**Hand-over after the visit: laser welding arm**

The customer builds laser welding workstations for small sheet-metal shops. They weld cabinets and frames in short runs, and hand welding no longer keeps up. They need a floor-mounted six-axis robot arm with its laser welding head, 200 a year. Laser source, chiller and control cabinet are theirs.

What they asked for:

- Reach 1,437 mm from the vertical turning axis to the wrist centre.
- Payload 6 kg at the tool face. The welding head counts against it.
- Return to a taught seam within ±0.1 mm.
- The three large axes turn at 140°/s or more. The base turns at least 150° each way.
- The foot stays within 450 mm square, on four M16 floor anchors already set on a 360 mm square. Plugs may stick out behind.
- Complete arm no more than 210 kg, because the shops set it down with a small workshop crane.
- Supply is 220 V three-phase.
- The 2 kW fibre comes with a QBH plug that can't be taken off. It must never bend tighter than 100 mm radius. Water, gas and signal leads travel with it.
- The spot can weave up to at least 4 mm wide, to bridge poor gaps.
- The operator sees the seam exactly where the beam lands, at any stand-off.
- The air holds spatter and fume. The operator changes the glass that faces the spatter without opening the clean optics, and the laser stops if that glass overheats.

On our side: we are a machine shop that works with a local foundry. Our milling vise won't hold anything as large as a robot's base or its long arm. Each robot is put together by hand by two fitters, so every piece must find its own place.

**Design reasoning**

## What 1,437 mm and 6 kg ask of each joint

Axis 2 stands 170 mm ahead of axis 1. The upper arm is 614 mm long, and the forearm runs 640 mm at an offset of 130 mm. Stretched out, that gives 170 + 614 + √(640² + 130²) = 1,437 mm.

The worst case is the arm held out level with a 6 kg head, its centre about 90 mm ahead of the tool face. I estimate 14.5 kg for the upper arm, 18 kg for elbow and mast, 11 kg for the forearm and 3 kg for the wrist.

- Shoulder: 9.81 × (14.5×0.31 + 18×0.61 + 11×1.09 + 3×1.25 + 6×1.46) ≈ 390 N m.
- Elbow: 9.81 × (11×0.48 + 3×0.64 + 6×0.84) ≈ 120 N m.
- Waist: no gravity, but about 55 kg m² to bring to 159°/s in 0.4 s: 55 × 6.9 ≈ 380 N m.
- Roll and bend: 9.81 × (6×0.19 + 3×0.05) ≈ 13 N m.
- Flange: 9.81 × 6 × 0.05 ≈ 3 N m.

## Choosing the layout

| Question | Chosen | Alternative, and why it loses |
|---|---|---|
| Kind of machine | Articulated arm on one foot | A gantry needs posts around the work, not a 450 mm foot |
| Upper arm | One beam on the left | A yoke needs a second hub and bearing at each end; the reducers' angular contact pairs already carry tilting |
| Roll drive | Motor beside the axis, belt, hollow reducer | A coaxial motor blocks the way of the forearm's lead |
| Fibre | Outside, over a mast on the elbow | Inside, it would have to turn at 100 mm radius in a roll tube 114 mm wide |
| Seam view | Camera through the beam's own mirror | A side camera meets the spot at one stand-off only |

## Motors and reducers, axis by axis

| Axis | Needs | Motor and ratio | Rated / peak |
|---|---|---|---|
| Waist | 380 N m, ramp only | 1.5 kW, 102 | 390 / 1,170 |
| Shoulder | 390 held | 2 kW, 121 | 600 / 1,500 |
| Elbow | 120 held | 750 W, 126 | 240 / 612 |
| Roll | 13 | 200 W, 75 | 33 / 98 |
| Bend | 13 | 200 W, 62.5 | 25 / 56 |
| Flange | 3 | 150 W, 50 | 16 / 34 |

The elbow's 750 W motor at the shoulder would give 2.4 × 121 × 0.8 = 232 N m, which is too little. With 600 N m available the shoulder needs no balancer. A 0.4 s ramp adds about 39 kg m² × 6.9 = 270 N m, which the peak covers. Axes 1 to 3 use cycloidal reducers and axes 4 to 6 strain wave units, both for low backlash. Every motor has a brake and an absolute encoder.

The tightest bearing is the crossed roller of reducer 4. I estimate 240 N m of tilting on a 0.4 s ramp, against 258 N m allowed. The controller must keep that ramp, and a longer one when axes 1 to 3 start together with the arm stretched out. A margin of 7% is too thin for an estimate: before release the moment must be worked out from weighed parts, or the ramp set to 0.5 s, which gives 100 + 140 × 0.8 = 212 N m.

## Links that are stiff where they are heavy

The base stands still and the turret's mass lies close to its axis, so both are ductile iron. The links beyond the shoulder are aluminium. At mid-length the upper arm is a box of about 93 × 104 mm with 8 mm walls and a section modulus near 77,000 mm³. Even the full peak of 1,500 N m gives only about 20 MPa there, against a yield of about 165 MPa. The lead slots near its ends still need their own sum, with fatigue.

Each link is centred by a spigot on its reducer. A dowel in a short radial slot sets its angle, so spigot and dowel never fight, and the fitters need not align the links.

Stops stand just past the controller's limits: at about 170.7° on the waist, 2° past on the shoulder and 1° past on the elbow. Steel keys carry the blow at waist and elbow, and a steel spigot at the shoulder.

## Getting the leads through turning joints

Two trunks of 19 and 11 mm rise through a 34 mm bore in the waist. Each lies in a loose turn inside the base, so that more than 1 m shares the 170° of twist.

A cast horn aims the arm's two 14 mm leads at axis 2. The forearm's lead passes the roll reducer in a 21 mm bore and is gripped by a gland beyond it. Motor 6's leads run through a hollow stub axle and lie in a free bow, which axis 5 only bends.

The fibre's guide is bent at 112 mm. Its inner wall lies at 112 − 12.3 = 99.7 mm, and the fibre's own centre line lies further out. One side of the tube is cut away, so the fibre goes in sideways with its plug on. The bundle, which also holds the water, gas and signal leads, slides in two acetal bushes and takes its slack from the length hanging behind.

## A head that weaves, looks and must stay clean

A galvanometer swings the first mirror 0.35° each way. Behind the 200 mm lens the spot moves 2 × 200 × tan 0.7° = 4.9 mm. The second mirror is dichroic and lets the camera look straight down the beam.

The optics lie in a room of their own behind a gasketed lid. The cover glass sits in a drawer below the focus lens, held by two M3 screws. With the drawer out, the lens's lower face would lie bare to the fume, so a second glass of 25 × 2 mm stays in the window block between them. The lens presses it onto its seat through an O-ring, which seals the gap. A thermistor on the cover glass's rim opens the laser interlock at 55 °C, and a light sensor does so when spatter scatters the beam.

## How the pieces are made at 200 a year

This volume repays foundry patterns but hardly any permanent tooling.

| Pieces | Material | Process and what it asks |
|---|---|---|
| Base, turret | Ductile iron | Sand cast, milled; 1.5° draft, 3 mm stock |
| Upper arm, elbow, roll tube, forearm, junction box, covers, cap, horn | Aluminium A356 | Sand cast, most of them round cores, and milled |
| Waist wheel and pinion | 16MnCr5 | Turned, hobbed, case-hardened, bores ground |
| Waist sleeve | Steel C45 | Turned; seal track hardened and ground |
| Dog, stop block | Steel C45 | Milled |
| Stop sleeve, stub axle, coupling, tool flange | Steel C45 | Turned |
| Wrist body, head body and optics blocks | Aluminium 6061-T6 | Milled |
| Adapter, barrel, knob, nozzle parts | Aluminium 6061-T6; copper tip | Turned |
| Motor, gland and cover plates | Aluminium 6061-T6 | Laser-cut, then threaded |
| Floor plate; box lid and roof | S235; DC01 | Laser-cut |
| Gaskets | NBR, FKM, foam | Laser-cut sheet |
| Mast, guide | Stainless 304 | Sawn; bent and milled open |
| Wing covers | ABS V0 | Moulded, 400 a year |

Base, turret and upper arm don't fit the vise, so they are screwed to the machine's plate. Motors, reducers, belts, seals, lenses, camera, fibre connector and glands are bought.

## Building and servicing

1. Join reducer, motor 1, turret and base, and set them on the floor plate's dowels.
2. Add the waist dog, shoulder drive and junction box.
3. Bolt on the upper arm, then the finished elbow.
4. Screw the roll tube on through its open mouth, then the forearm from outside.
5. Fit the wrist, reducer 5, stub axle and the cartridge of drive 6.
6. Hang the head with its optics already shut, and raise the mast.

Belts are tightened by slotted motor plates. The encoder battery sits outside the junction box and is changed with the power on and a stop button pressed: the encoders stay fed, but no drive can move the arm. With its face plate off, the head comes free by four screws outside the sealed room.

## Check against the brief

| Target | Verdict |
|---|---|
| Reach 1,437 mm | Met |
| Payload 6 kg | Met by the drives: the shoulder holds 390 of 600 N m. Not shown for reducer 4's bearing, at 240 of 258 N m. The head is estimated at 5.6 kg, which leaves little for hanging hoses; to be weighed with them, and lightened if over 6 kg |
| ±0.1 mm | To be tested; at full reach the beam is 1,643 mm from axis 1, which allows 0.06 mrad. The waist gears' play is 0.12/75/32.54 = 0.05 mrad; a cycloidal reducer's lost motion, commonly up to 1′ or 0.29 mrad, is well over the limit, so each seam must be taught and approached from the same side |
| 140°/s | Met on paper: 159, 159 and 169°/s |
| ±150° base | Met: ±170° |
| Foot 450 mm, anchors 360 mm | Met: 400 mm plate; the connectors overhang it by 49 mm behind |
| 210 kg | Met: 182 kg estimated |
| 220 V three-phase | Met: all six axis motors are 220 V types |
| Fibre radius 100 mm | Met in the guide; to be tested in the free lengths over all poses |
| Plug stays on | Met: guide and bushes are open at the side |
| 4 mm weave | Met: 4.9 mm |
| View at the spot | Met by layout; the picture needs a screen at the customer's cabinet |
| Glass change and heat stop | Glass change met: a second glass, sealed in between lens and drawer, covers the focus lens while the drawer is out. Heat stop too slow for sudden heating: in fused silica (0.85 mm²/s) heat needs about 15²/(6 × 0.85) ≈ 44 s from the glass's middle to the thermistor on its rim. An infrared thermometer aimed at the middle must be added; trip point to be tested |
| 200 a year, two fitters | Processes suit it; not costed. Links find their own place, but the mast in its foot, the clamp on the mast and the lead carrier in the wrist can each be fitted at any angle, and each needs a pin |

Trade-offs I accept, and what they leave open:

- The head limits axis 5 to 120° down instead of 130°, and to less when axis 6 is turned.
- Stops hit at full speed are replaced. That they halt the arm is still open: buffer, dog and lug must be sized for ½ × 55 × 2.78² ≈ 210 J at the waist, plus the motor's share.
- Some bores break out through curved cast skin, and their edges need a hand scraper before painting.

design.py (build123d, millimetres) builds the pieces and their assembly, and ends with product, the parts list, where each made piece names the folder of its shop programs. Its other words: bodies: what moves as one, the first standing still; joins: how the copies of a body hold; joints: a tree, each at 0 in the pose drawn; couples: gears, screws, belts and cables; cables: drawn only; order: each copy with the way it comes from, and how far; show: about six seconds of the product at work; stands: false if it is held, hung or bolted down; mounted: what a wall, door or bench holds; yearly: how many are made in a year; spec: the ratings, loads, sizes and flows of such a product; drives: what moves each axis; tools: tool points with their payload. Part 1 of 6:

FILE: design.py
"""Six-axis laser welding robot: 1,437 mm reach, 6 kg payload, with fibre mast and wobble head."""
import functools
import math
from typing import NamedTuple

from build123d import *


# ---------------------------------------------------------------- axes
SHOULDER_Y, SHOULDER_Z = -170, 459  # axis 2, ahead of axis 1 and above the floor
UPPER_ARM = 614  # axis 2 to axis 3
ELBOW_OFFSET = 130  # axis 3 to axis 4
FOREARM = 640  # axis 3 to the wrist centre
WRIST = 100  # wrist centre to the tool flange
LEAN, DIP = 16, 11

AT_BASE = Location()
AT_SHOULDER = Pos(0, SHOULDER_Y, SHOULDER_Z) * Rot(-LEAN, 0, 0)
AT_ELBOW = AT_SHOULDER * Pos(0, 0, UPPER_ARM) * Rot(LEAN + DIP, 0, 0)
AT_FOREARM = AT_ELBOW * Pos(0, 0, ELBOW_OFFSET)
AT_WRIST = AT_FOREARM * Pos(0, -FOREARM, 0) * Rot(-DIP, 0, 0)
AT_HEAD = AT_WRIST * Pos(0, -WRIST, 0)

# ---------------------------------------------------------------- shop standards
DRAFT = 1.5  # on castings
STOCK = 3  # for machining, on castings
LEAD = 0.5  # lead-in chamfer of bores, spigots and shaft ends
RING_LEAD = 1.5  # lead-in chamfer of a bore that an O-ring enters
SLIP = 0.04  # a spigot is this much under its bore
PRESS = 0.02  # a hole is this much under the dowel that is pressed into it
SLOT_PLAY, SLOT_TRAVEL = 0.02, 0.5  # a dowel that only clocks stands in a slot: its play across, and its room each way along
RELIEF = 0.3  # under a face that must not seat
GASKET, GASKET_FREE = 1, 1.2  # rubber sheet: squeezed, and as cut
SQUEEZED = 0.8  # of an O-ring's cord
PITCH = {3: 0.5, 4: 0.7, 5: 0.8, 6: 1, 8: 1.25, 10: 1.5, 12: 1.75, 16: 2}
CLEAR = {3: 3.4, 4: 4.5, 5: 5.5, 6: 6.6, 8: 9, 10: 11, 12: 13.5, 16: 18}
HEAD_D = {3: 5.5, 4: 7, 5: 8.5, 6: 10, 8: 13, 10: 16, 12: 18, 16: 24}  # ISO 4762
HEX_KEY = {3: 2.5, 4: 3, 5: 4, 6: 5, 8: 6, 10: 8, 12: 10, 16: 14}
THIN, SHEET, STOUT, PLATE = 1.9, 3.04, 4.76, 6.35  # stock thicknesses
ORIGIN = (0, 0)
ON_BASE = (Align.CENTER, Align.CENTER, Align.MIN)


# ---------------------------------------------------------------- features
# A feature lies along an axis, "X", "Y" or "Z", from start to end. Across it, a spot is given by the other two coordinates in their order.
# An outline is a list of circles (a, b, radius), counter-clockwise, with a band drawn round them.
class Holes(NamedTuple):
    axis: str
    at: list
    start: float
    end: float
    d: float
    kind: str = "drill"  # or "ream", "tap"
    through: bool = True
    sink: tuple = ()  # counterbore: diameter, depth
    pitch: float = 0

    @property
    def way(self):
        """The way out of the hole's mouth."""
        return 1 if self.start > self.end else -1

    @property
    def seat(self):
        """Where a screw's head bears."""
        return self.start - self.way * (self.sink[1] if self.sink else 0)


class Pocket(NamedTuple):
    axis: str
    outline: list
    start: float
    end: float
    lead: float = 0  # chamfer of the mouth
    fit: bool = False  # bored to H7


def clearance(axis, at, start, end, m, sink=()):
    return Holes(axis, at, start, end, CLEAR[m], sink=sink)


def tapped(axis, at, start, end, m, through=False, pitch=0):
    return Holes(axis, at, start, end, m, "tap", through, pitch=pitch or PITCH[m])


def reamed(axis, at, start, end, d, through=False):
    return Holes(axis, at, start, end, d, "ream", through)


def bore(axis, spot, start, end, d):
    return Pocket(axis, disc(d, spot), start, end)


def seat(axis, spot, start, end, d, lead=LEAD):
    return Pocket(axis, disc(d, spot), start, end, lead, True)


def dowel_slot(axis, spot, toward, start, end, d, lead=LEAD):
    """It points at the spigot or dowel that locates the piece, and takes up the scatter of their distance.."""
    angle = math.degrees(math.atan2(toward[1] - spot[1], toward[0] - spot[0]))
    return Pocket(axis, [(*polar(side * SLOT_TRAVEL, angle, spot), (d + SLOT_PLAY) / 2) for side in (-1, 1)], start, end, lead)


def disc(d, spot=ORIGIN):
    return [(*spot, d / 2)]


def rounded(a0, a1, b0, b1, r):
    return [(a0 + r, b0 + r, r), (a1 - r, b0 + r, r), (a1 - r, b1 - r, r), (a0 + r, b1 - r, r)]


def grown(outline, by):
    return [(a, b, r + by) for a, b, r in outline]


def polar(r, angle, spot=ORIGIN):
    return spot[0] + r * math.cos(math.radians(angle)), spot[1] + r * math.sin(math.radians(angle))


def ring(pcd, count, spot=ORIGIN, start=0):
    return [polar(pcd / 2, start + 360 * k / count, spot) for k in range(count)]


def corners(a, b, spot=ORIGIN):
    return [(spot[0] + i * a, spot[1] + k * b) for i, k in ((-1, -1), (1, -1), (1, 1), (-1, 1))]


def shifted(outline, spot):
    return [(spot[0] + a, spot[1] + b, *r) for a, b, *r in outline]


def zero_groove(axis, spot, angle, inner, outer, face, way):
    """A radial groove 6 wide and 3 deep. At a joint's zero, a key slides into the grooves of both its links.."""
    return Pocket(axis, [(*polar(r, angle, spot), 3) for r in (inner, outer)], face, face + 3 * way)


def gland_of(o_ring, axis, spot, face, way):
    """The recess in which an O-ring (bore, cord) is squeezed between two faces."""
    d, cord = o_ring
    return bore(axis, spot, face, face + way * SQUEEZED * cord, d + 2.8 * cord)


def point(axis, spot, w):
    a, b = spot
    return Vector({"X": (w, a, b), "Y": (a, w, b), "Z": (a, b, w)}[axis])


def along(axis, spot, w, way=1, spin=0):
    """The place of a piece whose own z runs along the axis."""
    return Location(Plane(point(axis, spot, w), point(axis, (1, 0), 0), point(axis, ORIGIN, way))) * Rot(0, 0, spin)


def band(axis, outline, w):
    """The face inside an outline."""
    if len(outline) == 1:
        return Face(Wire.make_circle(outline[0][2], Plane(along(axis, outline[0][:2], w))))
    pairs = list(zip(outline, outline[1:] + outline[:1]))
    normals = [math.degrees(math.atan2(q[1] - p[1], q[0] - p[0]) - math.acos((p[2] - q[2]) / math.dist(p[:2], q[:2]))) for p, q in pairs]
    edges = []
    for (p, q), before, after in zip(pairs, normals[-1:] + normals, normals):
        turn = (after - before) % 360
        edges.append(Edge.make_three_point_arc(*(point(axis, polar(p[2], before + turn * k / 2, p), w) for k in range(3))))
        edges.append(Edge.make_line(*(point(axis, polar(c[2], after, c), w) for c in (p, q))))
    return Face(Wire(edges))


def prism(axis, outline, start, end):
    return Solid.extrude(band(axis, outline, start), point(axis, ORIGIN, end - start))


def drafted(axis, outline, start, end, edge=0, draft=DRAFT):
    """A prism that narrows toward its end, with a rounded edge there."""
    face, way = band(axis, outline, start), point(axis, ORIGIN, end - start)
    solid = Solid.extrude_taper(face if face.normal_at().dot(way) > 0 else -face, way, draft)
    return solid.fillet(edge, max(solid.faces(), key=lambda f: f.center().dot(way)).edges()) if edge else solid


def spun(profile, place=AT_BASE):
    """A solid of revolution from points (diameter, z); a third number rounds that corner."""
    face = Face(Wire.make_polygon([(p[0] / 2, 0, p[1]) for p in profile]))
    for d, z, r in (p for p in profile if len(p) == 3):
        face = face.fillet_2d(r, [face.vertices().sort_by_distance((d / 2, 0, z))[0]])
    return Solid.revolve(face, 360, Axis.Z).moved(place)


def broken(profile):
    """A turned profile, counter-clockwise, with its square outer corners chamfered."""
    out = []
    for p, q, r in zip(profile[-1:] + profile, profile, profile[1:] + profile[:1]):
        u, v = Vector((q[0] - p[0]) / 2, q[1] - p[1]), Vector((r[0] - q[0]) / 2, r[1] - q[1])
        if q[0] and abs(u.dot(v)) < 1e-9 and u.cross(v).Z > 0 and min(u.length, v.length) > 2.5 * LEAD:
            out += [(q[0] + 2 * s.X, q[1] + s.Y) for s in (u.normalized() * -LEAD, v.normalized() * LEAD)]
        else:
            out.append(q)
    return out


def hole_profile(h):
    """Threads are plain at the major diameter; a blind one is drilled three pitches deeper."""
    depth, mouth = abs(h.end - h.start), [(h.sink[0], 0), (h.sink[0], -h.sink[1]), (h.d, -h.sink[1])] if h.sink else [(h.d, 0)]
    if h.through:
        return [(0, 0), *mouth, (h.d, -depth), (0, -depth)]
    core, floor = h.d - h.pitch, depth + 3 * h.pitch + (h.kind == "ream")
    return [(0, 0), *mouth, *([(h.d, -depth)] if h.pitch else []), *([(core, -depth)] if h.pitch else []), (core, -floor), (0, -floor - 0.3 * core)]


def room(feature):
    """The solids that a feature takes away."""
    f = feature
    if isinstance(f, Holes):
        return [spun(hole_profile(f), along(f.axis, spot, f.start, f.way)) for spot in f.at]
    if f.lead and len(f.outline) > 1:
        return [prism(f.axis, f.outline, f.start, f.end), drafted(f.axis, grown(f.outline, f.lead), f.start, f.start + math.copysign(f.lead, f.end - f.start), draft=45)]
    if f.lead:
        d, depth, place = 2 * f.outline[0][2], abs(f.end - f.start), along(f.axis, f.outline[0][:2], f.start, 1 if f.start > f.end else -1)
        return [spun([(0, 0), (d + 2 * f.lead, 0), (d, -f.lead), (d, -depth), (0, -depth)], place)]
    return [prism(f.axis, f.outline, f.start, f.end)]


def cut(*features):
    """Takes holes and pockets out of the piece that is being built."""
    for feature in features:
        add(room(feature), mode=Mode.SUBTRACT)


def turned(profile, *features):
    """A plain turned piece about z."""
    with BuildPart() as piece:
        with BuildSketch(Plane.XZ):
            Polygon(*[(d / 2, z) for d, z in broken(profile)], align=None)
        revolve(axis=Axis.Z)
        cut(*features)
    return piece.part


def plate(blank, *features):
    """A flat piece: its outline, and what is cut out of it."""
    with BuildPart() as piece:
        extrude(band(blank.axis, blank.outline, blank.start), abs(blank.end - blank.start), dir=point(blank.axis, ORIGIN, blank.end - blank.start).normalized())
        cut(*features)
    return piece.part


def eased(rows, count):
    """Rows at even steps, on curves that pass through the given ones and never overshoot them."""
    rates = [[(v - u) / (b[0] - a[0]) for u, v in zip(a, b)] for a, b in zip(rows, rows[1:])]
    slopes = [rates[0], *([2 * p * q / (p + q) if p * q > 0 else 0 for p, q in zip(a, b)] for a, b in zip(rates, rates[1:])), rates[-1]]
    out = []
    for i in range(count):
        s = rows[0][0] + (rows[-1][0] - rows[0][0]) * i / (count - 1)
        k = min(sum(r[0] <= s for r in rows) - 1, len(rows) - 2)
        h = rows[k + 1][0] - rows[k][0]
        t = (s - rows[k][0]) / h
        out.append([(1 + 2 * t) * (1 - t) ** 2 * a + t * (1 - t) ** 2 * h * p + t * t * (3 - 2 * t) * b + t * t * (t - 1) * h * q for a, b, p, q in zip(rows[k], rows[k + 1], slopes[k], slopes[k + 1])])
    return out


# ---------------------------------------------------------------- bought units
class Servo(NamedTuple):
    """AC servo motor. Its flange lies on z = 0, the shaft points to +z, the sockets to +x."""
    name: str
    flange: float
    flange_t: float
    pcd: float
    screw: int
    spigot: float
    spigot_h: float
    shaft: float
    shaft_l: float
    key: float
    body: float
    waist: float  # across the corners that are cut away for the screws
    stator_l: float
    brake_l: float
    encoder_d: float
    encoder_l: float
    grams: int
    centre: int = 0  # thread in the shaft's end, DIN 332 DS
    plug: int = 0  # thread of a round socket


class Reducer(NamedTuple):
    """Its flange seats on z = 0, the pilot lies below, the output face above."""
    name: str
    od: float
    flange_t: float
    pcd: float
    count: int
    screw: int
    pilot: float
    depth: float
    out_z: float
    out_d: float
    out_pcd: float
    out_count: int
    out_screw: int
    shaft: float  # the input shaft, where it runs in the output
    bore: float
    in_d: float
    in_z: float
    in_pcd: float
    in_screw: int
    grams: tuple  # case, output, input
    pin: int  # the dowel that clocks the output to its link


WAIST_MOTOR = Servo("AC servo motor 130, short shaft 22 x 35 with oil seal, 1.5 kW, 220 V, 4.8 N m, 24 V brake, absolute encoder", 130, 14, 145, 8, 110, 5, 22, 35, 6, 112, 112, 120, 42, 76, 30, 7600, 8, 23)
SHOULDER_MOTOR = WAIST_MOTOR._replace(name="AC servo motor 130, short shaft 22 x 35 with oil seal, 2 kW, 220 V, 6.4 N m, 24 V brake, absolute encoder", stator_l=130, encoder_l=38, grams=8800)
ELBOW_MOTOR = Servo("AC servo motor 80, shaft with oil seal, 750 W, 220 V, 2.4 N m, 24 V brake, absolute encoder", 80, 8, 90, 6, 70, 3, 19, 35, 6, 80, 78, 88, 36, 70, 24, 3200, 6)
BELT_MOTOR = Servo("AC servo motor 60, 200 W, 220 V, 0.64 N m, 24 V brake, absolute encoder", 60, 7, 70, 5, 50, 3, 14, 30, 5, 60, 60, 52, 28, 52, 20, 1200)
FLANGE_MOTOR = Servo("AC servo motor 40, 150 W, 220 V, 0.48 N m, 24 V brake, absolute encoder", 40, 5, 46, 3, 30, 2.5, 8, 25, 3, 40, 39, 70, 30, 36, 20, 750)
COLLAR = 9  # a motor shaft's shoulder, from the flange

WAIST_REDUCER = Reducer("cycloidal reducer 50C, hollow, 32.54 to 1, 490 N m", 222, 25, 204, 8, 8, 182, 8, 65, 140, 108, 9, 10, 56, 46, 82, -11, 70, 5, (6200, 7300, 700), 8)
SHOULDER_REDUCER = Reducer("cycloidal reducer 60N, 121 to 1, 600 N m", 183, 18, 168, 12, 8, 150, 26, 44, 124, 84, 9, 10, 20, 0, 36, -50, 0, 0, (3900, 4700, 300), 8)
ELBOW_REDUCER = Reducer("cycloidal reducer 25N, 126 to 1, 245 N m", 133, 15, 122, 12, 6, 110, 25, 37, 90, 64, 9, 8, 16, 0, 32, -77, 0, 0, (1700, 2100, 300), 6)
# Reducer 4's crossed rollers bear 258 N m running and 1,500 at rest. Forearm and head ask 100 at rest, 240 on the ramps of 0.4 s, and 450 in an emergency stop.
ROLL_REDUCER = Reducer("strain wave reducer 25, hollow shaft, 50 to 1, 39 N m", 115, 9, 102, 12, 4, 90, 27.5, 21, 76, 57, 12, 4, 35, 29, 42, -33.5, 35.5, 3, (1488, 420, 140), 4)
BEND_REDUCER = Reducer("strain wave reducer 20, hollow shaft, 50 to 1, 25 N m", 95, 8, 84, 12, 3, 74, 25.5, 19, 62, 46, 8, 4, 26, 21, 34, -31.5, 27.5, 3, (978, 276, 80), 4)
FLANGE_REDUCER = Reducer("strain wave reducer 17, hollow shaft, 50 to 1, 16 N m", 84, 7, 74, 12, 3, 64, 28.5, 20, 54, 40, 12, 3, 24, 19, 32, -35.5, 25.5, 3, (705, 200, 75), 3)
OUTPUT_PROUD, OUTPUT_PILOT = 3, 2  # an output stands this far out of its case, and this deep in its link
INPUT_COUNT = 6  # screws in an input shaft's end
DOWEL_L = {3: 10, 4: 10, 6: 16, 8: 20, 10: 24}  # ISO 2338
O_RING, O_RING_Z = 2.5, -4.5  # in the pilots of the cycloidal reducers
CYCLOIDAL = (WAIST_REDUCER, SHOULDER_REDUCER, ELBOW_REDUCER)  # they run in grease; the motor flanges that close their rooms are laid in anaerobic sealant


def motor_spots(m, spot=ORIGIN, spin=0):
    return ring(m.pcd, 4, spot, 45 + spin)


def case_spots(r, spot=ORIGIN):
    return ring(r.pcd, r.count, spot, 0 if r is WAIST_REDUCER else 180 / r.count)


def output_spots(r, spot=ORIGIN):
    return ring(r.out_pcd, r.out_count, spot)


def pin_spot(r, spot=ORIGIN):
    """Midway between two screws of the output."""
    return [polar(r.out_pcd / 2, 360 * (r.out_count // 2 + 0.5) / r.out_count, spot)]


def input_spots(r, spot=ORIGIN):
    return ring(r.in_pcd, INPUT_COUNT, spot)


def key_top(m):
    """From the axis of a motor's shaft to the back of its key, DIN 6885."""
    return m.shaft / 2 + 0.4 * m.key


def keyway(m, start, end):
    """The room of a motor's key in a hub, toward +x: DIN 6885, D10 on the key's h9. The flanks drive."""
    return Solid.make_box(key_top(m) + 0.2, m.key + SLIP, abs(end - start), Plane((0, -(m.key + SLIP) / 2, min(start, end))))


def socket_top(m):
    return m.body / 2 + 0.13 * m.flange


def socket_z(m):
    return -m.flange_t - 0.3 * m.flange


def socket_thread(m):
    return tapped("X", [(0, socket_z(m))], socket_top(m), socket_top(m) - 10, m.plug, True, 1)


def centre_thread(m):
    return tapped("Z", [ORIGIN], m.shaft_l, m.shaft_l - {6: 16, 8: 19}[m.centre], m.centre)


def motor_section(m, z):
    with BuildSketch(Plane.XY.offset(z)) as section:
        Rectangle(m.body, m.body)
        Rectangle(m.waist, m.waist, rotation=45, mode=Mode.INTERSECT)
        fillet(section.vertices(), 0.06 * m.flange)
    return section.sketch


def make_motor_stator(m):
    with BuildPart() as stator:
        with BuildSketch():
            Rectangle(m.flange, m.flange)
            Circle(m.pcd / 2 + m.screw + 1, mode=Mode.INTERSECT)
        extrude(amount=-m.flange_t)
        extrude(motor_section(m, -m.flange_t), m.flange_t - m.stator_l)
        add(spun(broken([(0, -2), (m.spigot - SLIP, -2), (m.spigot - SLIP, m.spigot_h), (0, m.spigot_h)])))
        with Locations((m.body / 2, 0, socket_z(m))):  # socket for power, brake and encoder
            Box(2 * socket_top(m) - m.body, 0.3 * m.flange, 0.25 * m.flange)
        cut(clearance("Z", motor_spots(m), 0, -m.flange_t, m.screw), *([socket_thread(m)] if m.plug else []))
        cut(bore("Z", ORIGIN, -m.flange_t, 6 - m.stator_l, m.flange / 2 + 1), bore("Z", ORIGIN, m.spigot_h, -m.stator_l, m.shaft + 3.1))
    return stator.part


def make_motor_rotor(m):
    journal, tail = m.shaft + 3, -m.stator_l - m.brake_l - 8
    with BuildPart() as rotor:
        add(spun(broken([(0, tail), (journal, tail), (journal, 6.2 - m.stator_l), (m.flange / 2, 6.2 - m.stator_l), (m.flange / 2, -m.flange_t - 0.2), (journal, -m.flange_t - 0.2),
                         (journal, COLLAR), (m.shaft - 0.01, COLLAR), (m.shaft - 0.01, m.shaft_l), (0, m.shaft_l)])))
        add(prism("X", [(0, COLLAR + 1 + m.key / 2, m.key / 2), (0, m.shaft_l - 2 - m.key / 2, m.key / 2)], 0, key_top(m)))
        if m.centre:
            cut(centre_thread(m))
    return rotor.part


def make_motor_brake(m):
    with BuildPart() as brake:
        extrude(motor_section(m, -m.stator_l), -m.brake_l)
        chamfer(brake.faces().sort_by(Axis.Z)[0].edges(), 0.02 * m.flange)
        cut(bore("Z", ORIGIN, -m.stator_l, -m.stator_l - m.brake_l, m.shaft + 4))
    return brake.part


def make_motor_encoder(m):
    top = -m.stator_l - m.brake_l
    with BuildPart() as encoder:
        add(spun([(0, top - m.encoder_l), (m.encoder_d, top - m.encoder_l, 4), (m.encoder_d, top), (m.shaft + 4, top), (m.shaft + 4, top - 9), (0, top - 9)]))
    return encoder.part


MOTOR_PLUG_NOSE, MOTOR_PLUG_H, MOTOR_PLUG_TAIL = 8, 22, 38


def make_motor_plug():
    """Angled M23 plug for power, brake and encoder; the lead leaves toward +x."""
    d = WAIST_MOTOR.plug
    with BuildPart() as plug:
        add(spun([(0, -MOTOR_PLUG_NOSE), (d, -MOTOR_PLUG_NOSE), (d, 0), (27, 0), (27, 10), (d, 10), (d, 35, 5), (0, 35)]))
        add(spun([(0, 0), (20, 0), (20, MOTOR_PLUG_TAIL, 2), (0, MOTOR_PLUG_TAIL)], along("X", (0, MOTOR_PLUG_H), 0)))
    return plug.part


def make_reducer_case(r):
    pilot, top, gap = r.pilot - SLIP, r.out_z - OUTPUT_PROUD, r.shaft + 0.2 if r.bore else r.in_d + 0.2
    groove = [(pilot, O_RING_Z - 1.7), (r.pilot - 4, O_RING_Z - 1.7), (r.pilot - 4, O_RING_Z + 1.7), (pilot, O_RING_Z + 1.7)] if r in CYCLOIDAL else []
    gap, floor = (r.in_d + 0.2, -3) if r is WAIST_REDUCER else (gap, 4 - r.depth if groove else 2)
    return turned([(gap, -r.depth), (pilot, -r.depth), *groove, (pilot, 0), (r.od, 0), (r.od, r.flange_t), (pilot, r.flange_t), (pilot, top), (r.out_d + 0.1, top), (r.out_d + 0.1, floor), (gap, floor)],
                  clearance("Z", case_spots(r), r.flange_t, 0, r.screw))


def output_thread(r):
    return tapped("Z", output_spots(r), r.out_z, r.out_z - 2 * r.out_screw, r.out_screw)


def make_reducer_output(r):
    floor = 0.2 + (-3 if r is WAIST_REDUCER else 4 - r.depth if r in CYCLOIDAL else 2)
    mouth = [(r.shaft + 7, r.out_z), (r.shaft + 7, r.out_z - 3), (r.shaft + 0.2, r.out_z - 3)] if r.bore else [(0, r.out_z), (0, r.out_z - 6), (r.shaft + 0.2, r.out_z - 6)]
    return turned([(r.shaft + 0.2, floor), (r.out_d - SLIP, floor), (r.out_d - SLIP, r.out_z), *mouth], output_thread(r),
                  reamed("Z", pin_spot(r), r.out_z, r.out_z - DOWEL_L[r.pin] / 2, r.pin - PRESS))


def input_thread(r):
    return Holes("Z", input_spots(r), r.in_z, r.in_z + (7 if r is WAIST_REDUCER else 5), r.in_screw, "tap", pitch=PITCH[r.in_screw])


def make_hollow_input(r):
    """Wave generator, or the waist's centre gear: a tube with a tapped end."""
    if r is WAIST_REDUCER:
        end = [(r.bore, r.in_z - 6), (r.shaft - SLIP, r.in_z - 6), (r.shaft - SLIP, r.in_z), (r.in_d, r.in_z), (r.in_d, -3.2), (r.shaft, -3.2)]
    else:
        end = [(r.bore, r.in_z), (r.in_d - SLIP, r.in_z), (r.in_d - SLIP, -r.depth - 0.2), (r.shaft, -r.depth - 0.2)]
    return turned([*end, (r.shaft, r.out_z - 4), (r.bore, r.out_z - 4)], input_thread(r))


def gear_end(r, m):
    """Leaves room for the draw bolt's head under the carrier."""
    return r.out_z - 7 - m.centre


def make_input_gear(r, m):
    """The sun gear of a cycloidal reducer, bored and keyed for its motor. A bolt through it draws the bore's floor onto the shaft's end."""
    floor, end = r.in_z + m.shaft_l - COLLAR - 1, gear_end(r, m)
    with BuildPart() as gear:
        add(turned([(m.shaft, r.in_z), (r.in_d, r.in_z), (r.in_d, 4 - r.depth), (r.shaft, 4 - r.depth), (r.shaft, end), (CLEAR[m.centre], end), (CLEAR[m.centre], floor), (m.shaft, floor)]))
        add(keyway(m, r.in_z, floor), mode=Mode.SUBTRACT)
    return gear.part


def make_o_ring(bore_d, cord):
    with BuildPart() as seal:
        Torus((bore_d + cord) / 2, cord / 2)
    return seal.part


@functools.cache
def make_screw(m, length, button=False):
    """ISO 4762, or ISO 7380 with a button head."""
    tip, height = min(0.12 * m, 0.6), 0.55 * m if button else m
    head = [(1.9 * m, 0), (1.9 * m, height, 0.45 * m)] if button else [(HEAD_D[m], 0), (HEAD_D[m], 0.9 * m), (HEAD_D[m] - 0.2 * m, m)]
    with BuildPart() as screw:
        add(spun([(0, -length), (m - 2 * tip, -length), (m, tip - length), (m, 0), *head, (0, height)]))
        with BuildSketch(Plane.XY.offset(height)):
            RegularPolygon((0.65 * m if button else HEX_KEY[m]) / 2, 6, major_radius=False)
        extrude(amount=-0.55 * height, mode=Mode.SUBTRACT)
    return screw.part


def make_set_screw(m, length):
    """ISO 4026; a DIN 906 plug has the same outline."""
    with BuildPart() as screw:
        add(spun([(0, -length), (0.78 * m, -length), (m, 0.11 * m - length), (m, 0), (0, 0)]))
        with BuildSketch():
            RegularPolygon(m / 4, 6, major_radius=False)
        extrude(amount=-0.39 * length, mode=Mode.SUBTRACT)
    return screw.part


@functools.cache
def make_dowel(d):
    length = DOWEL_L[d]
    return spun([(0, 0), (0.8 * d, 0), (d, 0.1 * d), (d, length - 0.1 * d), (0.8 * d, length), (0, length)])


def make_nut(m, flats, height):
    """ISO 4032."""
    with BuildPart() as nut:
        with BuildSketch():
            RegularPolygon(flats / 2, 6, major_radius=False)
            Circle(m / 2, mode=Mode.SUBTRACT)
        extrude(amount=height)
    return nut.part


def make_stud(m, length):
    """Clinch stud, flush with its sheet."""
    return spun([(0, 0), (m, 0), (m, length - 0.12 * m), (0.76 * m, length), (0, length)])


LUG_T, LUG_TAIL, LUG_H = 1.5, 8, 11


def make_earth_lug():
    """Right-angle ring terminal on its serrated washer."""
    with BuildPart() as lug:
        add(prism("Z", [(0, 0, 4), (LUG_TAIL, 0, 2.5)], 0, LUG_T))
        add(prism("Z", disc(4, (LUG_TAIL, 0)), 0, LUG_H))
        cut(bore("Z", ORIGIN, LUG_T, 0, 4.3))
    return lug.part


def make_ring(inner, outer, height):
    """A washer, spacer or flat optic."""
    return spun([(inner, 0), (outer, 0), (outer, height), (inner, height)])


def make_fitting(m, thread_l, flats, hex_h, cap_d, height, way):
    """A gland, nipple or plug: thread, hexagon and cap, with a way through."""
    with BuildPart() as fitting:
        add(spun([(way, -thread_l), (m, -thread_l), (m, 0), (cap_d, 0), (cap_d, height, min(cap_d - way, height) / 5), (way, height)]))
        with BuildSketch():
            RegularPolygon(flats / 2, 6, major_radius=False)
            Circle((m + way) / 4, mode=Mode.SUBTRACT)
        extrude(amount=hex_h)
    return fitting.part


P_CLIP_BAND, P_CLIP_W, P_CLIP_T = 2.3, 12, 1.6  # DIN 3016, with its rubber lining


def p_clip_way(d):
    """The cable runs along y: its x and z, from the clip's M5 screw on the face z = 0."""
    return -d / 2 - 7, d / 2 + P_CLIP_BAND


def make_p_clip(d):
    x, z = p_clip_way(d)
    with BuildPart() as clip:
        with BuildSketch(Plane.XZ):
            with Locations((x, z)):
                Circle(z)
            with Locations((x, 0)):
                Rectangle(6 - x, P_CLIP_T, align=Align.MIN)
        extrude(amount=P_CLIP_W / 2, both=True)
        cut(bore("Y", (x, z), -P_CLIP_W, P_CLIP_W, d), bore("Z", ORIGIN, P_CLIP_T, 0, 5.3))
    return clip.part


GLAND = (20, 6, 24, 4, 23, 24, 15)  # M20 x 1.5
TRIPLE_GLAND = (25, 7, 30, 5, 29, 26, 19)  # M25 x 1.5
TRIPLE_WAYS = [(8, polar(4.75, 225)), (6, polar(4.5, 337.5)), (8, polar(4.75, 90))]  # its insert grips and seals each lead by itself
TRUNK_GLAND = (32, 7, 36, 5, 35, 28, 21)  # M32 x 1.5
PROBE_GLAND = (8, 4, 11, 3, 10, 14, 3.5)  # M8 x 1.25
PROBE, LIGHT_SENSOR = (4, 5, 7, 4, 5, 10, 0), (4, 11, 6, 3, 5, 10, 0)
WASHERS = {4: (4.3, 9, 0.8), 6: (6.4, 12, 1.6), 8: (8.4, 16, 1.6), 10: (10.5, 20, 2)}  # ISO 7089, 300 HV
NIPPLE = (6, 5.5, 7, 3, 6.5, 16, 2)  # DIN 71412 A
PLUG = (6, 4, 13, 4, 12, 20, 0)
HOSE_FITTING = (5, 4, 10, 4, 9.5, 18, 2.5)
OUTLET_D, OUTLET_PITCH, OUTLET_L = 8, 1, 8  # DIN 906; taken out while its room is greased


def make_triple_gland():
    *_, height, way = TRIPLE_GLAND
    with BuildPart() as gland:
        add(make_fitting(*TRIPLE_GLAND))
        add(prism("Z", disc(way + 2), height - 13, height - 2))
        cut(*(bore("Z", (x, -z), height, 0, d) for d, (x, z) in TRIPLE_WAYS))
    return gland.part


# HTD 5M belts, 9 wide
BELT_PITCH, BELT_W, BELT_BACK, BELT_LAND = 5, 9, 1.17, 0.57
BELT_TOOTH = [(0.55, 1.9), (1.05, 1.55), (1.4, 0.9), (1.5, 0)]  # half a tooth: along the belt, below the land
GROOVE_W, GROOVE_DEPTH = 3.2, 2.2
MOTOR_TEETH, PULLEY_HUB, PULLEY_FACE = 24, 8, 11
BELT_PLANE = COLLAR + PULLEY_HUB + 1 + PULLEY_FACE / 2  # from a motor's flange


def pitch_radius(teeth):
    return teeth * BELT_PITCH / (2 * math.pi)


def tip_d(teeth):
    return round(2 * (pitch_radius(teeth) - BELT_LAND), 1)


def centres(belt_teeth, teeth):
    """Distance from the motor's pulley to the driven one."""
    c, step = belt_teeth * BELT_PITCH / 3, pitch_radius(teeth) - pitch_radius(MOTOR_TEETH)
    for _ in range(20):
        a = math.asin(step / c)
        c = (BELT_PITCH * (belt_teeth - (teeth + MOTOR_TEETH) / 2) - 2 * a * step) / (2 * math.cos(a))
    return c


def belt_point(belt_teeth, teeth, s, h):
    """The point s along the pitch line and h outside it. The driven pulley is at the origin, the motor toward +x; s starts at -x."""
    c, r1, r2 = centres(belt_teeth, teeth), pitch_radius(teeth), pitch_radius(MOTOR_TEETH)
    a, half = math.asin((r1 - r2) / c), belt_teeth * BELT_PITCH / 2
    side, s = (1, s) if s <= half else (-1, 2 * half - s)
    wrap = r1 * (math.pi / 2 + a)
    if s < wrap:
        x, y = polar(r1 + h, 180 - math.degrees(s / r1))
    elif s < wrap + c * math.cos(a):
        x, y = polar(s - wrap, -math.degrees(a), polar(r1 + h, 90 - math.degrees(a)))
    else:
        x, y = polar(r2 + h, math.degrees((half - s) / r2), (c, 0))
    return x, side * y


def make_belt(belt_teeth, teeth):
    tooth = [(-u, depth) for u, depth in BELT_TOOTH[::-1]] + BELT_TOOTH
    inside = [belt_point(belt_teeth, teeth, (k * BELT_PITCH + u) % (belt_teeth * BELT_PITCH), -BELT_LAND - depth) for k in range(belt_teeth) for u, depth in tooth]
    with BuildPart() as belt:
        with BuildSketch():
            add(band("Z", [(0, 0, pitch_radius(teeth) + BELT_BACK), (centres(belt_teeth, teeth), 0, pitch_radius(MOTOR_TEETH) + BELT_BACK)], 0))
            Polygon(*inside[::-1], align=None, mode=Mode.SUBTRACT)
        extrude(amount=BELT_W / 2, both=True)
    return belt.part


def grooves(teeth, start, end, turn=0):
    """The tooth gaps of a pulley about z."""
    root, out = tip_d(teeth) / 2 - GROOVE_DEPTH + GROOVE_W / 2, tip_d(teeth) / 2 + GROOVE_W
    return [Pocket("Z", [(*polar(r, turn + 360 * k / teeth), GROOVE_W / 2) for r in (root, out)], start, end) for k in range(teeth)]


PULLEY_SET_SCREW = tapped("X", [(0, PULLEY_HUB / 2)], 15, key_top(BELT_MOTOR), 4, True)


def make_motor_pulley():
    top, bore_d, tips = PULLEY_HUB + 1 + PULLEY_FACE, BELT_MOTOR.shaft, tip_d(MOTOR_TEETH)
    with BuildPart() as pulley:
        add(spun([(bore_d, 0), (30, 0), (30, PULLEY_HUB + 1), (tips, PULLEY_HUB + 1), (tips, top), (bore_d, top)]))
        add([solid for g in grooves(MOTOR_TEETH, PULLEY_HUB + 1, top) for solid in room(g)], mode=Mode.SUBTRACT)
        with Locations((0, 0, PULLEY_HUB), (0, 0, top)):
            add(make_ring(bore_d, 42, 1))
        add(keyway(BELT_MOTOR, 0, top + 1), mode=Mode.SUBTRACT)
        cut(PULLEY_SET_SCREW)
    return pulley.part


# ---------------------------------------------------------------- floor plate and base
FLOOR_W, FLOOR_T, BASE_DOWEL_D = 400, 15.88, 10
BASE_TOP, BASE_D, BASE_WALL = 163, 320, 9
FOOT_HALF, FOOT_TOP, LUG, LUG_TOP = 174, 28, 132, 46
BOX_W, BOX_BACK, BOX_TOP = 170, 215, 140  # connector box
DECK_Z = 165  # the turret's underside
CARRIER_Z = DECK_Z - WAIST_REDUCER.out_z
BASE_FLOOR = CARRIER_Z - 20
SLEEVE_D, SLEEVE_BORE, SLEEVE_TOP = 40, 34, 202
TRUNK_D, SIGNAL_D, LEAD_D = 19, 11, 14  # power trunk, signal trunk, and the leads that branch off them
STOP_LUG, STOP_LUG_TOP = [(-4, 159, 3), (4, 159, 3), (10, 196, 3), (-10, 196, 3)], 175  # the waist's dog meets its flanks

FLOOR = Pocket("Z", rounded(-FLOOR_W / 2, FLOOR_W / 2, -FLOOR_W / 2, FLOOR_W / 2, 5), 0, FLOOR_T)
ANCHORS = clearance("Z", corners(180, 180), FLOOR_T, 0, 16)
FLOOR_THREADS = tapped("Z", corners(LUG, LUG), FLOOR_T, 0, 12, True)
FLOOR_DOWELS = reamed("Z", ring(328, 2), FLOOR_T, 0, BASE_DOWEL_D - PRESS, True)


def make_floor_plate():
    return plate(FLOOR, ANCHORS, FLOOR_THREADS, FLOOR_DOWELS)


BASE_PARTING = FLOOR_T - STOCK
BASE_FOOT = Pocket("Z", rounded(-200, 200, -200, 240, 60), BASE_PARTING - 1, FLOOR_T)
BASE_DOWEL = seat("Z", FLOOR_DOWELS.at[0], FLOOR_T, FLOOR_T + 10, BASE_DOWEL_D)  # flat-bottomed, so that the foot stays shut above it
BASE_SLOT = dowel_slot("Z", FLOOR_DOWELS.at[1], FLOOR_DOWELS.at[0], BASE_DOWEL.start, BASE_DOWEL.end, BASE_DOWEL_D)
CARRIER_FACE = bore("Z", ORIGIN, BASE_FLOOR - STOCK - 1, BASE_FLOOR, 130)
SLEEVE_GLAND = bore("Z", ORIGIN, BASE_FLOOR, BASE_FLOOR + SQUEEZED * O_RING, SLEEVE_D + 8.4)  # its O-ring keeps the waist's grease out of the base
SLEEVE_SEAT = seat("Z", ORIGIN, SLEEVE_GLAND.end, CARRIER_Z, SLEEVE_D + 2)
CARRIER_HOLES = clearance("Z", output_spots(WAIST_REDUCER), BASE_FLOOR, CARRIER_Z, WAIST_REDUCER.out_screw)
SLEEVE_THREADS = tapped("Z", ring(58, 3), BASE_FLOOR, BASE_FLOOR + 8, 4)
SOCKETS = [(-32, 78), (32, 78)]  # rectangular connectors of size 10B: power, signals
TRUNK_CLIP_Y, TRUNK_CLIP_Z = 130, BASE_FLOOR - 4  # a pad under the web carries both trunks' clips and the base's earth
TRUNK_PAD = Pocket("Z", rounded(-48, 48, TRUNK_CLIP_Y - 13, TRUNK_CLIP_Y + 13, 10), TRUNK_CLIP_Z - STOCK - 1, TRUNK_CLIP_Z)
TRUNK_CLIP_THREADS = tapped("Z", [(x + math.copysign(1, x) * p_clip_way(d)[0], TRUNK_CLIP_Y) for (x, _), d in zip(SOCKETS, (TRUNK_D, SIGNAL_D))], TRUNK_CLIP_Z, TRUNK_CLIP_Z + 10, 5)
BASE_EARTH = tapped("Z", [(2, TRUNK_CLIP_Y)], TRUNK_CLIP_Z, TRUNK_CLIP_Z + 8, 4)
BASE_RIM = bore("Z", ORIGIN, STOP_LUG_TOP + 1, BASE_TOP, BASE_D + 5)
CARRIER_TOP = bore("Z", ORIGIN, CARRIER_Z + OUTPUT_PILOT + STOCK + 1, CARRIER_Z + OUTPUT_PILOT, 170)
CARRIER_SEAT = seat("Z", ORIGIN, CARRIER_TOP.end, CARRIER_Z, WAIST_REDUCER.out_d)
CARRIER_RING = (70, O_RING)  # under the carrier, it keeps the waist's grease from the screws' holes
CARRIER_GLAND, CARRIER_LAND = (bore("Z", ORIGIN, CARRIER_Z, CARRIER_Z - SQUEEZED * O_RING, CARRIER_RING[0] + by) for by in (2 * O_RING, -1.8))  # the walls of its groove
CARRIER_SLOT = dowel_slot("Z", *pin_spot(WAIST_REDUCER), ORIGIN, CARRIER_Z, CARRIER_Z - 11, WAIST_REDUCER.pin)
BASE_BOLTS = clearance("Z", FLOOR_THREADS.at, LUG_TOP + 6, FLOOR_T, 12, (26, 6))
BASE_BACK = Pocket("Y", rounded(-110, 110, -10, 160, 20), BOX_BACK + STOCK + 4, BOX_BACK)
BASE_PLUG = Holes("X", [(46, 140)], -172, -158, 6, "tap", False, (16, 6), PITCH[6])  # over the zeroing gauge's hole
PANEL_SPOTS = corners(75, 50, (0, 78))
PANEL_THREADS = tapped("Y", PANEL_SPOTS, BOX_BACK, BOX_BACK - 10, 5)


@functools.cache
def base_skin():
    top = BASE_TOP + STOCK
    with BuildPart() as skin:
        add(drafted("Z", rounded(-FOOT_HALF, FOOT_HALF, -FOOT_HALF, FOOT_HALF, 26), BASE_PARTING, FOOT_TOP, 4))
        add(spun([(0, FOOT_TOP - 6), (BASE_D + 20, FOOT_TOP - 6), (BASE_D + 20, FOOT_TOP - 1), (BASE_D + 7, FOOT_TOP + 1, 6), (BASE_D, top), (0, top)]))
        with PolarLocations(0, 4):
            add(drafted("Z", [(LUG - 30, LUG - 30, 36), (LUG, LUG, 24)], FOOT_TOP - 4, LUG_TOP + 2, 4, 4))
        add(drafted("Z", rounded(-BOX_W / 2 - 3, BOX_W / 2 + 3, 100, BOX_BACK + STOCK + 2.5, 8), BASE_PARTING, BOX_TOP, 4))
        add(drafted("Z", rounded(-172, -136, -22, 64, 12), FOOT_TOP - 4, BASE_TOP - 7, 5))  # pad for the rating plate
        add(drafted("Z", STOP_LUG, BOX_TOP - 10, STOP_LUG_TOP))
    return skin.part


@functools.cache
def base_room():
    inner, boss = BASE_D - 2 * BASE_WALL, CARRIER_TOP.end + STOCK
    with BuildPart() as hollow:
        add(spun([(0, BASE_PARTING), (inner + 6, BASE_PARTING), (inner + 3, BASE_FLOOR + 6, 8), (144, BASE_FLOOR + 6, 3), (132, BASE_FLOOR - STOCK), (34, BASE_FLOOR - STOCK),
                  (34, boss), (156, boss), (168, CARRIER_Z - 4, 3), (inner + 2, CARRIER_Z - 4, 8), (inner - 2, BASE_TOP + STOCK), (0, BASE_TOP + STOCK)]))
        add(prism("Y", rounded(-66, 66, 26, BOX_TOP - 10, 16), 166, BOX_BACK + STOCK + 4))
        add(prism("Y", rounded(-58, 58, 28, BASE_FLOOR - 2, 12), 120, 170))  # way of the harness
        add(drafted("Z", rounded(-38, 38, TRUNK_CLIP_Y - 9, TRUNK_CLIP_Y + 9, 7), BASE_FLOOR + 7, TRUNK_CLIP_Z - STOCK), mode=Mode.SUBTRACT)
    return hollow.part


def make_base():
    with BuildPart() as base:
        add(base_skin())
        add(base_room(), mode=Mode.SUBTRACT)
        cut(BASE_FOOT, BASE_DOWEL, BASE_SLOT, CARRIER_FACE, SLEEVE_GLAND, SLEEVE_SEAT, CARRIER_HOLES, SLEEVE_THREADS, TRUNK_PAD, TRUNK_CLIP_THREADS, BASE_EARTH)
        cut(BASE_RIM, CARRIER_TOP, CARRIER_SEAT, CARRIER_SLOT, BASE_BOLTS)
        add(room(CARRIER_GLAND)[0] - room(CARRIER_LAND)[0], mode=Mode.SUBTRACT)
        cut(BASE_BACK, PANEL_THREADS, BASE_PLUG)
    return base.part


PANEL = Pocket("Y", rounded(-82, 82, 20, 136, 6), BOX_BACK, BOX_BACK + STOUT)
PANEL_HOLES = clearance("Y", PANEL_SPOTS, PANEL.end, PANEL.start, 5)
SOCKET_SCREWS = (16, 41.5)
SOCKET_WINDOWS = [Pocket("Y", rounded(x - 17.5, x + 17.5, z - 30, z + 30, 3), PANEL.end, PANEL.start) for x, z in SOCKETS]
SOCKET_THREADS = tapped("Y", [spot for s in SOCKETS for spot in corners(*SOCKET_SCREWS, s)], PANEL.end, PANEL.start, 4, True)
SOCKET_FLANGE = 4
PANEL_EARTH = tapped("Y", [(0, 78)], PANEL.start, PANEL.end, 4, True)


def make_connector_plate():
    return plate(PANEL, PANEL_HOLES, *SOCKET_WINDOWS, SOCKET_THREADS, PANEL_EARTH)


def make_harness_socket():
    with BuildPart() as socket:
        add(prism("Z", rounded(-21.5, 21.5, -46.5, 46.5, 4), 0, SOCKET_FLANGE))
        add(prism("Z", rounded(-21.5, 21.5, -36.5, 36.5, 4), 0, 29))
        add(prism("Z", rounded(-16.5, 16.5, -29, 29, 2), -12, 0))
        cut(Pocket("Z", rounded(-18, 18, -33, 33, 2), 29, 14), clearance("Z", corners(*SOCKET_SCREWS), SOCKET_FLANGE, 0, 4))
        add([prism("X", disc(8, (y, 18)), x, x + 4) for x in (-25.5, 21.5) for y in (-20, 20)])  # pins of the hood's levers
    return socket.part


WAIST_SLEEVE = [(SLEEVE_BORE, BASE_FLOOR + 6), (SLEEVE_BORE + 2, BASE_FLOOR - 1), (SLEEVE_BORE + 8, BASE_FLOOR - 5), (70, BASE_FLOOR - 5), (70, BASE_FLOOR), (SLEEVE_D + 2 - SLIP, BASE_FLOOR), (SLEEVE_D + 2 - SLIP, BASE_FLOOR + 12),
                (SLEEVE_D, BASE_FLOOR + 14), (SLEEVE_D, SLEEVE_TOP - 2), (SLEEVE_D - 1.5, SLEEVE_TOP), (SLEEVE_BORE, SLEEVE_TOP)]  # bell-mouthed where the trunks enter
WAIST_SLEEVE_HOLES = clearance("Z", SLEEVE_THREADS.at, BASE_FLOOR - 5, BASE_FLOOR, 4)


def make_waist_sleeve():
    return turned(WAIST_SLEEVE, WAIST_SLEEVE_HOLES)


# ---------------------------------------------------------------- waist gears
MODULE, PINION_TEETH, WHEEL_TEETH, BACKLASH = 1.5, 32, 100, 0.06
WAIST_MOTOR_ANGLE, WAIST_MOTOR_Z = 67.5, 212
WAIST_MOTOR_SPOT = polar(MODULE * (PINION_TEETH + WHEEL_TEETH) / 2, WAIST_MOTOR_ANGLE)
WHEEL_Z, WHEEL_W = DECK_Z - WAIST_REDUCER.in_z, 13
WHEEL_BLANK = [(WAIST_REDUCER.shaft, 0), (MODULE * (WHEEL_TEETH + 2), 0), (MODULE * (WHEEL_TEETH + 2), WHEEL_W), (96, WHEEL_W), (84, 7), (WAIST_REDUCER.shaft, 7)]
WHEEL_HOLES = clearance("Z", input_spots(WAIST_REDUCER), 7, 0, WAIST_REDUCER.in_screw)
PINION_L, PINION_HUB = 27, 12  # the hub's end bears on the motor's collar
PINION_BLANK = [(WAIST_MOTOR.shaft, 0), (40, 0), (40, PINION_HUB), (MODULE * (PINION_TEETH + 2), PINION_HUB), (MODULE * (PINION_TEETH + 2), PINION_L), (WAIST_MOTOR.shaft, PINION_L)]
PINION_SET_SCREW = tapped("X", [(0, PINION_HUB / 2)], 20, key_top(WAIST_MOTOR), 5, True)


def tooth_gaps(teeth, start, end, turn=0):
    """Involute gaps, 20 degrees; unturned, a tooth points to +x."""
    pitch_r, pressure = MODULE * teeth / 2, math.radians(20)
    base_r, root, tip = pitch_r * math.cos(pressure), pitch_r - 1.25 * MODULE, pitch_r + MODULE + 0.2
    involute = lambda r: math.tan(a := math.acos(min(base_r / r, 1))) - a
    half = lambda r: math.degrees((math.pi * MODULE / 2 + BACKLASH) / (2 * pitch_r) - involute(pitch_r) + involute(r))
    left, right = ([(*polar(r, side * half(r)), start) for r in (root, pitch_r, tip)] for side in (1, -1))
    gap = Face(Wire([Edge.make_three_point_arc(*left), Edge.make_line(left[2], right[2]), Edge.make_three_point_arc(*right), Edge.make_line(right[0], left[0])]))
    return [Solid.extrude(gap, (0, 0, end - start)).rotate(Axis.Z, turn + 360 * (k + 0.5) / teeth) for k in range(teeth)]


def make_waist_wheel():
    with BuildPart() as wheel:
        add(turned(WHEEL_BLANK, WHEEL_HOLES))
        add(tooth_gaps(WHEEL_TEETH, 0, WHEEL_W), mode=Mode.SUBTRACT)
    return wheel.part


def make_waist_pinion():
    with BuildPart() as pinion:
        add(turned(PINION_BLANK, PINION_SET_SCREW))
        add(keyway(WAIST_MOTOR, 0, PINION_L), mode=Mode.SUBTRACT)
        add(tooth_gaps(PINION_TEETH, PINION_HUB, PINION_L), mode=Mode.SUBTRACT)
    return pinion.part


SEAL_D, SEAL_W = 62, 7


def make_waist_seal():
    return spun([(SLEEVE_D + 1, SEAL_W), (SLEEVE_D, SEAL_W - 1), (SLEEVE_D + 1, 4), (SLEEVE_D, 2), (SLEEVE_D + 2, 0.5), (SLEEVE_D + 6, 0.5), (SLEEVE_D + 6, 5), (SEAL_D - 4, 5), (SEAL_D - 4, 0), (SEAL_D, 0), (SEAL_D, SEAL_W - 0.5), (SEAL_D - 1, SEAL_W)])


GROMMET_D, GROMMET_L = 50, 9
TRUNK_WAYS = {TRUNK_D: (0, -6), SIGNAL_D: (0, 10)}


def make_waist_grommet():
    """Closes the deck over sleeve and seal, and turns both trunks with the turret, clear of the sleeve's lip."""
    with BuildPart() as grommet:
        add(spun([(0, -GROMMET_L), (GROMMET_D - 1, -GROMMET_L), (GROMMET_D + 3, 3 - GROMMET_L), (GROMMET_D + 3, 0), (GROMMET_D + 8, 0), (GROMMET_D + 8, 3, 2), (0, 3)]))
        cut(*(bore("Z", spot, 3, -GROMMET_L, d) for d, spot in TRUNK_WAYS.items()))
    return grommet.part


# ---------------------------------------------------------------- turret
SHOULDER = (SHOULDER_Y, SHOULDER_Z)
DECK_D, DECK_TOP, GEAR_ROOM_TOP = 344, 217, 192
BARREL_R, BARREL_LEFT, BARREL_RIGHT = 100, -65, 90
NECK = [(*SHOULDER, BARREL_R), (-92, 204, 14), (-48, 204, 14)]

JUNCTION_X, JUNCTION_Z = -88, 199  # the junction box's back and underside
SHOULDER_SEAT_X, SHOULDER_MOTOR_X = -40, 20
STOP_D, STOP_L, STOP_SPIGOT, BUFFER_D, BUFFER_L = 24, 30, 8, 40, 26  # the shoulder's stop: a steel sleeve in a polyurethane ring
SHOULDER_STOP_R, SHOULDER_STOP_ANGLE = 116, 212  # forward from upright
SHOULDER_STOP = polar(SHOULDER_STOP_R, 90 + SHOULDER_STOP_ANGLE, SHOULDER)
SHOULDER_LUG_R, SHOULDER_ZERO_ANGLE = SHOULDER_STOP_R + 5, 52
PLUG_WAY = [(-6, -84, 26), (36, -130, 24), (52, -84, 24)]  # from axis 2: hand hole for the motor's plug, under the cap's apron
CAP_SPOTS = [*ring(180, 4)[:3], (50, -160)]

TURRET_FOOT = bore("Z", ORIGIN, DECK_Z - STOCK - 5, DECK_Z, 370)
WAIST_PILOT = seat("Z", ORIGIN, DECK_Z, DECK_Z + WAIST_REDUCER.depth + 1, WAIST_REDUCER.pilot, RING_LEAD)
GEAR_ROOM = bore("Z", ORIGIN, WAIST_PILOT.end, GEAR_ROOM_TOP, 160)
SEAL_SEAT = seat("Z", ORIGIN, GEAR_ROOM_TOP, GEAR_ROOM_TOP + SEAL_W + 0.5, SEAL_D)
SLEEVE_WAY = bore("Z", ORIGIN, SEAL_SEAT.end, DECK_TOP + 1, SLEEVE_D + 4)
GROMMET_FACE = bore("Z", ORIGIN, DECK_TOP + 1, WAIST_MOTOR_Z, GROMMET_D + 12)
GROMMET_SEAT = bore("Z", ORIGIN, GROMMET_FACE.end, GROMMET_FACE.end - GROMMET_L, GROMMET_D)
WAIST_CASE_THREADS = tapped("Z", case_spots(WAIST_REDUCER), DECK_Z, DECK_Z + 17, WAIST_REDUCER.screw)
WAIST_MOTOR_FACE = Pocket("Z", [(*p, 12) for p in ring(160, 4, WAIST_MOTOR_SPOT, WAIST_MOTOR_ANGLE + 45)], DECK_TOP + 1, WAIST_MOTOR_Z)
WAIST_MOTOR_SEAT = seat("Z", WAIST_MOTOR_SPOT, WAIST_MOTOR_Z, WAIST_MOTOR_Z - 6, WAIST_MOTOR.spigot)
PINION_ROOM = bore("Z", WAIST_MOTOR_SPOT, WAIST_MOTOR_SEAT.end, WAIST_PILOT.end, 56)
WAIST_MOTOR_THREADS = tapped("Z", motor_spots(WAIST_MOTOR, WAIST_MOTOR_SPOT, WAIST_MOTOR_ANGLE), WAIST_MOTOR_Z, WAIST_MOTOR_Z - 13, WAIST_MOTOR.screw)
DECK_PLUG = tapped("Z", [polar(148, -6)], WAIST_MOTOR_Z, WAIST_MOTOR_Z - 8, 6)
DECK_PLUG_FACE = bore("Z", DECK_PLUG.at[0], DECK_TOP, WAIST_MOTOR_Z, 24)
WAIST_NIPPLE = Holes("Z", [(50, -12)], DECK_TOP + 1, DECK_TOP - 11, 6, "tap", False, (16, 4), PITCH[6])
WAIST_GREASE_WAY = Holes("Z", WAIST_NIPPLE.at, WAIST_NIPPLE.end, GEAR_ROOM_TOP, 5)
WAIST_OUTLET = tapped("Z", [(-44, 34)], DECK_TOP, GEAR_ROOM_TOP, OUTLET_D, True, OUTLET_PITCH)
LIFTING_THREADS = tapped("Z", [polar(130, angle) for angle in (15, 120)], DECK_TOP, 190, 10, True)  # for the two rear eye bolts
BARREL_EYE = Holes("Z", [(8, SHOULDER_Y + 26)], SHOULDER_Z + BARREL_R, SHOULDER_Z + 68, 12, "tap", False, (30, 10), PITCH[12])  # the third, ahead of the centre of mass and above it
BARREL_FACE = bore("X", SHOULDER, BARREL_LEFT - STOCK - 1, BARREL_LEFT, 2 * SHOULDER_LUG_R + 8)
SHOULDER_RECESS = bore("X", SHOULDER, BARREL_LEFT, SHOULDER_SEAT_X, SHOULDER_REDUCER.od + 2)
SHOULDER_PILOT = seat("X", SHOULDER, SHOULDER_SEAT_X, SHOULDER_SEAT_X + SHOULDER_REDUCER.depth + 1, SHOULDER_REDUCER.pilot, RING_LEAD)
SHOULDER_CASE_THREADS = tapped("X", case_spots(SHOULDER_REDUCER, SHOULDER), SHOULDER_SEAT_X, SHOULDER_SEAT_X + 14, SHOULDER_REDUCER.screw)
STOP_FACE = bore("X", SHOULDER_STOP, BARREL_FACE.start, BARREL_LEFT, BUFFER_D + 6)
STOP_SEAT = seat("X", SHOULDER_STOP, BARREL_LEFT, BARREL_LEFT + STOP_SPIGOT, STOP_D)
SHOULDER_STOP_THREAD = tapped("X", [SHOULDER_STOP], STOP_SEAT.end, STOP_SEAT.end + 20, 10)
TURRET_ZERO = zero_groove("X", SHOULDER, SHOULDER_ZERO_ANGLE, 88, BARREL_R + 3, BARREL_LEFT, 1)
JUNCTION_FACE = Pocket("X", rounded(-180, 180, JUNCTION_Z - 0.5, 345, 10), JUNCTION_X - STOCK - 1, JUNCTION_X)
JUNCTION_SPOTS = corners(19, 22, (-72, 250))
JUNCTION_THREADS = tapped("X", JUNCTION_SPOTS, JUNCTION_X, JUNCTION_X + 12, 6)
NECK_WAY = Holes("X", [(-72, 262)], JUNCTION_X, -45, 24)
DECK_GAUGE = Holes("X", [(56, 187)], -168, -156, 6, "tap", False, (16, 4), PITCH[6])  # for the zeroing gauge
CAP_FACE = bore("X", SHOULDER, BARREL_RIGHT + STOCK + 1, BARREL_RIGHT, 220)
APRON = [*grown(PLUG_WAY[:2], 9), (*CAP_SPOTS[3], 10), *grown(PLUG_WAY[2:], 9)]
APRON_FACE = CAP_FACE._replace(outline=shifted(grown(APRON, 4), SHOULDER))
HAND_HOLE = Pocket("X", shifted(PLUG_WAY, SHOULDER), BARREL_RIGHT, BARREL_RIGHT - 14)
SHOULDER_MOTOR_FACE = bore("X", SHOULDER, SHOULDER_MOTOR_X + STOCK + 1, SHOULDER_MOTOR_X, 165)
SHOULDER_MOTOR_SEAT = seat("X", SHOULDER, SHOULDER_MOTOR_X, SHOULDER_MOTOR_X - 16, SHOULDER_MOTOR.spigot)
SHOULDER_MOTOR_THREADS = tapped("X", motor_spots(SHOULDER_MOTOR, SHOULDER), SHOULDER_MOTOR_X, SHOULDER_MOTOR_X - 15, SHOULDER_MOTOR.screw)
CAP_THREADS = tapped("X", shifted(CAP_SPOTS, SHOULDER), BARREL_RIGHT, BARREL_RIGHT - 8, 4)
BARREL_TOP = SHOULDER_Z + BARREL_R - 4  # floor of the spot faces
BARREL_PLUGS = Holes("Z", [(-54, SHOULDER_Y + 16), (-54, SHOULDER_Y - 16)], BARREL_TOP + 4, BARREL_TOP - 11, 6, "tap", True, (16, 4), PITCH[6])
BARREL_NIPPLE = Holes("Z", [(-4, SHOULDER_Y)], BARREL_TOP + 4, BARREL_TOP - 9, 6, "tap", False, (16, 4), PITCH[6])
GREASE_WAY = Holes("Z", BARREL_NIPPLE.at, BARREL_TOP - 9, SHOULDER_Z + 61, 5)
SHOULDER_OUTLET = tapped("Y", [(BARREL_NIPPLE.at[0][0], SHOULDER_Z)], SHOULDER_Y + BARREL_R + 2, SHOULDER_Y + 61, OUTLET_D, True, OUTLET_PITCH)
DOG_Z, DOG_Y, DOG_HALF = DECK_Z + 8, -BASE_D / 2 + 1.5, 12
DOG_FACE = Pocket("Y", rounded(-28, 28, DECK_Z - 20, 187, 8), DOG_Y - 6, DOG_Y)
DOG_SLOT = Pocket("Y", rounded(-DOG_HALF, DOG_HALF, DECK_Z - 8, DOG_Z + 8, 4), DOG_Y, DOG_Y + 6)  # takes the blow off the screw
DOG_THREAD = tapped("Y", [(0, DOG_Z)], DOG_SLOT.end, DOG_SLOT.end + 18, 8)


@functools.cache
def turret_skin():
    slope = math.tan(math.radians(DRAFT))
    rim = DECK_D / 2 + 1
    with BuildPart() as skin:
        add(spun([(0, DECK_Z - 10), (BASE_D, DECK_Z - 10), (BASE_D, 189, 3), (DECK_D, 194, 4), (DECK_D, 230), (0, 230)]))
        with BuildSketch(Plane.XZ):  # top and underside fall away from the parting
            low = DECK_Z - 2
            Polygon((-rim, low), (0, low - 3.5), (rim, low), (rim, DECK_TOP - rim * slope), (0, DECK_TOP), (-rim, DECK_TOP - rim * slope), align=None)
        extrude(amount=rim, both=True, mode=Mode.INTERSECT)
        fillet([e for e in skin.edges().filter_by(GeomType.ELLIPSE) if e.center().Z > 200], 7)
        with BuildSketch(Plane.XZ):  # step for the junction box
            x = JUNCTION_X - STOCK
            Polygon((-rim, JUNCTION_Z - 3.5), (x, JUNCTION_Z - 1.3), (x, 230), (-rim, 230), align=None)
        extrude(amount=rim, both=True, mode=Mode.SUBTRACT)
        add(drafted("X", NECK, 0, BARREL_LEFT - STOCK, 3))
        add(drafted("X", NECK, 0, BARREL_RIGHT + STOCK, 5))
        rib = [(-216, 378, 10), (-154, 206, 10), (-110, 206, 10)]
        add([drafted("X", rib, 0, side * 7, 3, 3) for side in (1, -1)])
        add(drafted("X", [(-122, 318, 14), (-90, 204, 12), (-50, 204, 12), (-66, 318, 14)], -50, JUNCTION_X - STOCK, 4))  # buttresses
        add(drafted("X", disc(22, DECK_GAUGE.at[0]), JUNCTION_X, DECK_GAUGE.start + 1))
        add(drafted("X", [(-78, 292, 10), (-72, 204, 10), (-50, 204, 10), (-58, 292, 8)], 70, 124, 5))
    return skin.part


@functools.cache
def turret_room():
    """The barrel and the neck."""
    left, right = BARREL_LEFT - STOCK, BARREL_RIGHT + STOCK
    with BuildPart() as hollow:
        add(prism("X", [(-178, 400, 48), (-92, 240, 14), (-68, 240, 14), (-112, 400, 32)], -52, 78))
        add([prism("X", disc(2 * BARREL_R - 2, SHOULDER), left, 36), prism("X", disc(40, SHOULDER_STOP), left, -26)], mode=Mode.SUBTRACT)
        add(spun([(0, left), (178, left), (178, SHOULDER_SEAT_X - STOCK), (144, SHOULDER_SEAT_X - STOCK), (144, SHOULDER_PILOT.end - STOCK), (124, SHOULDER_PILOT.end - STOCK), (124, 5, 4), (104, 5),
                  (104, SHOULDER_MOTOR_X + STOCK), (168, SHOULDER_MOTOR_X + STOCK), (170, right), (0, right)], along("X", SHOULDER, 0)))
        add([prism("X", disc(34, spot), SHOULDER_MOTOR_X + STOCK, right) for spot in SHOULDER_MOTOR_THREADS.at])  # room for the driver
    return hollow.part
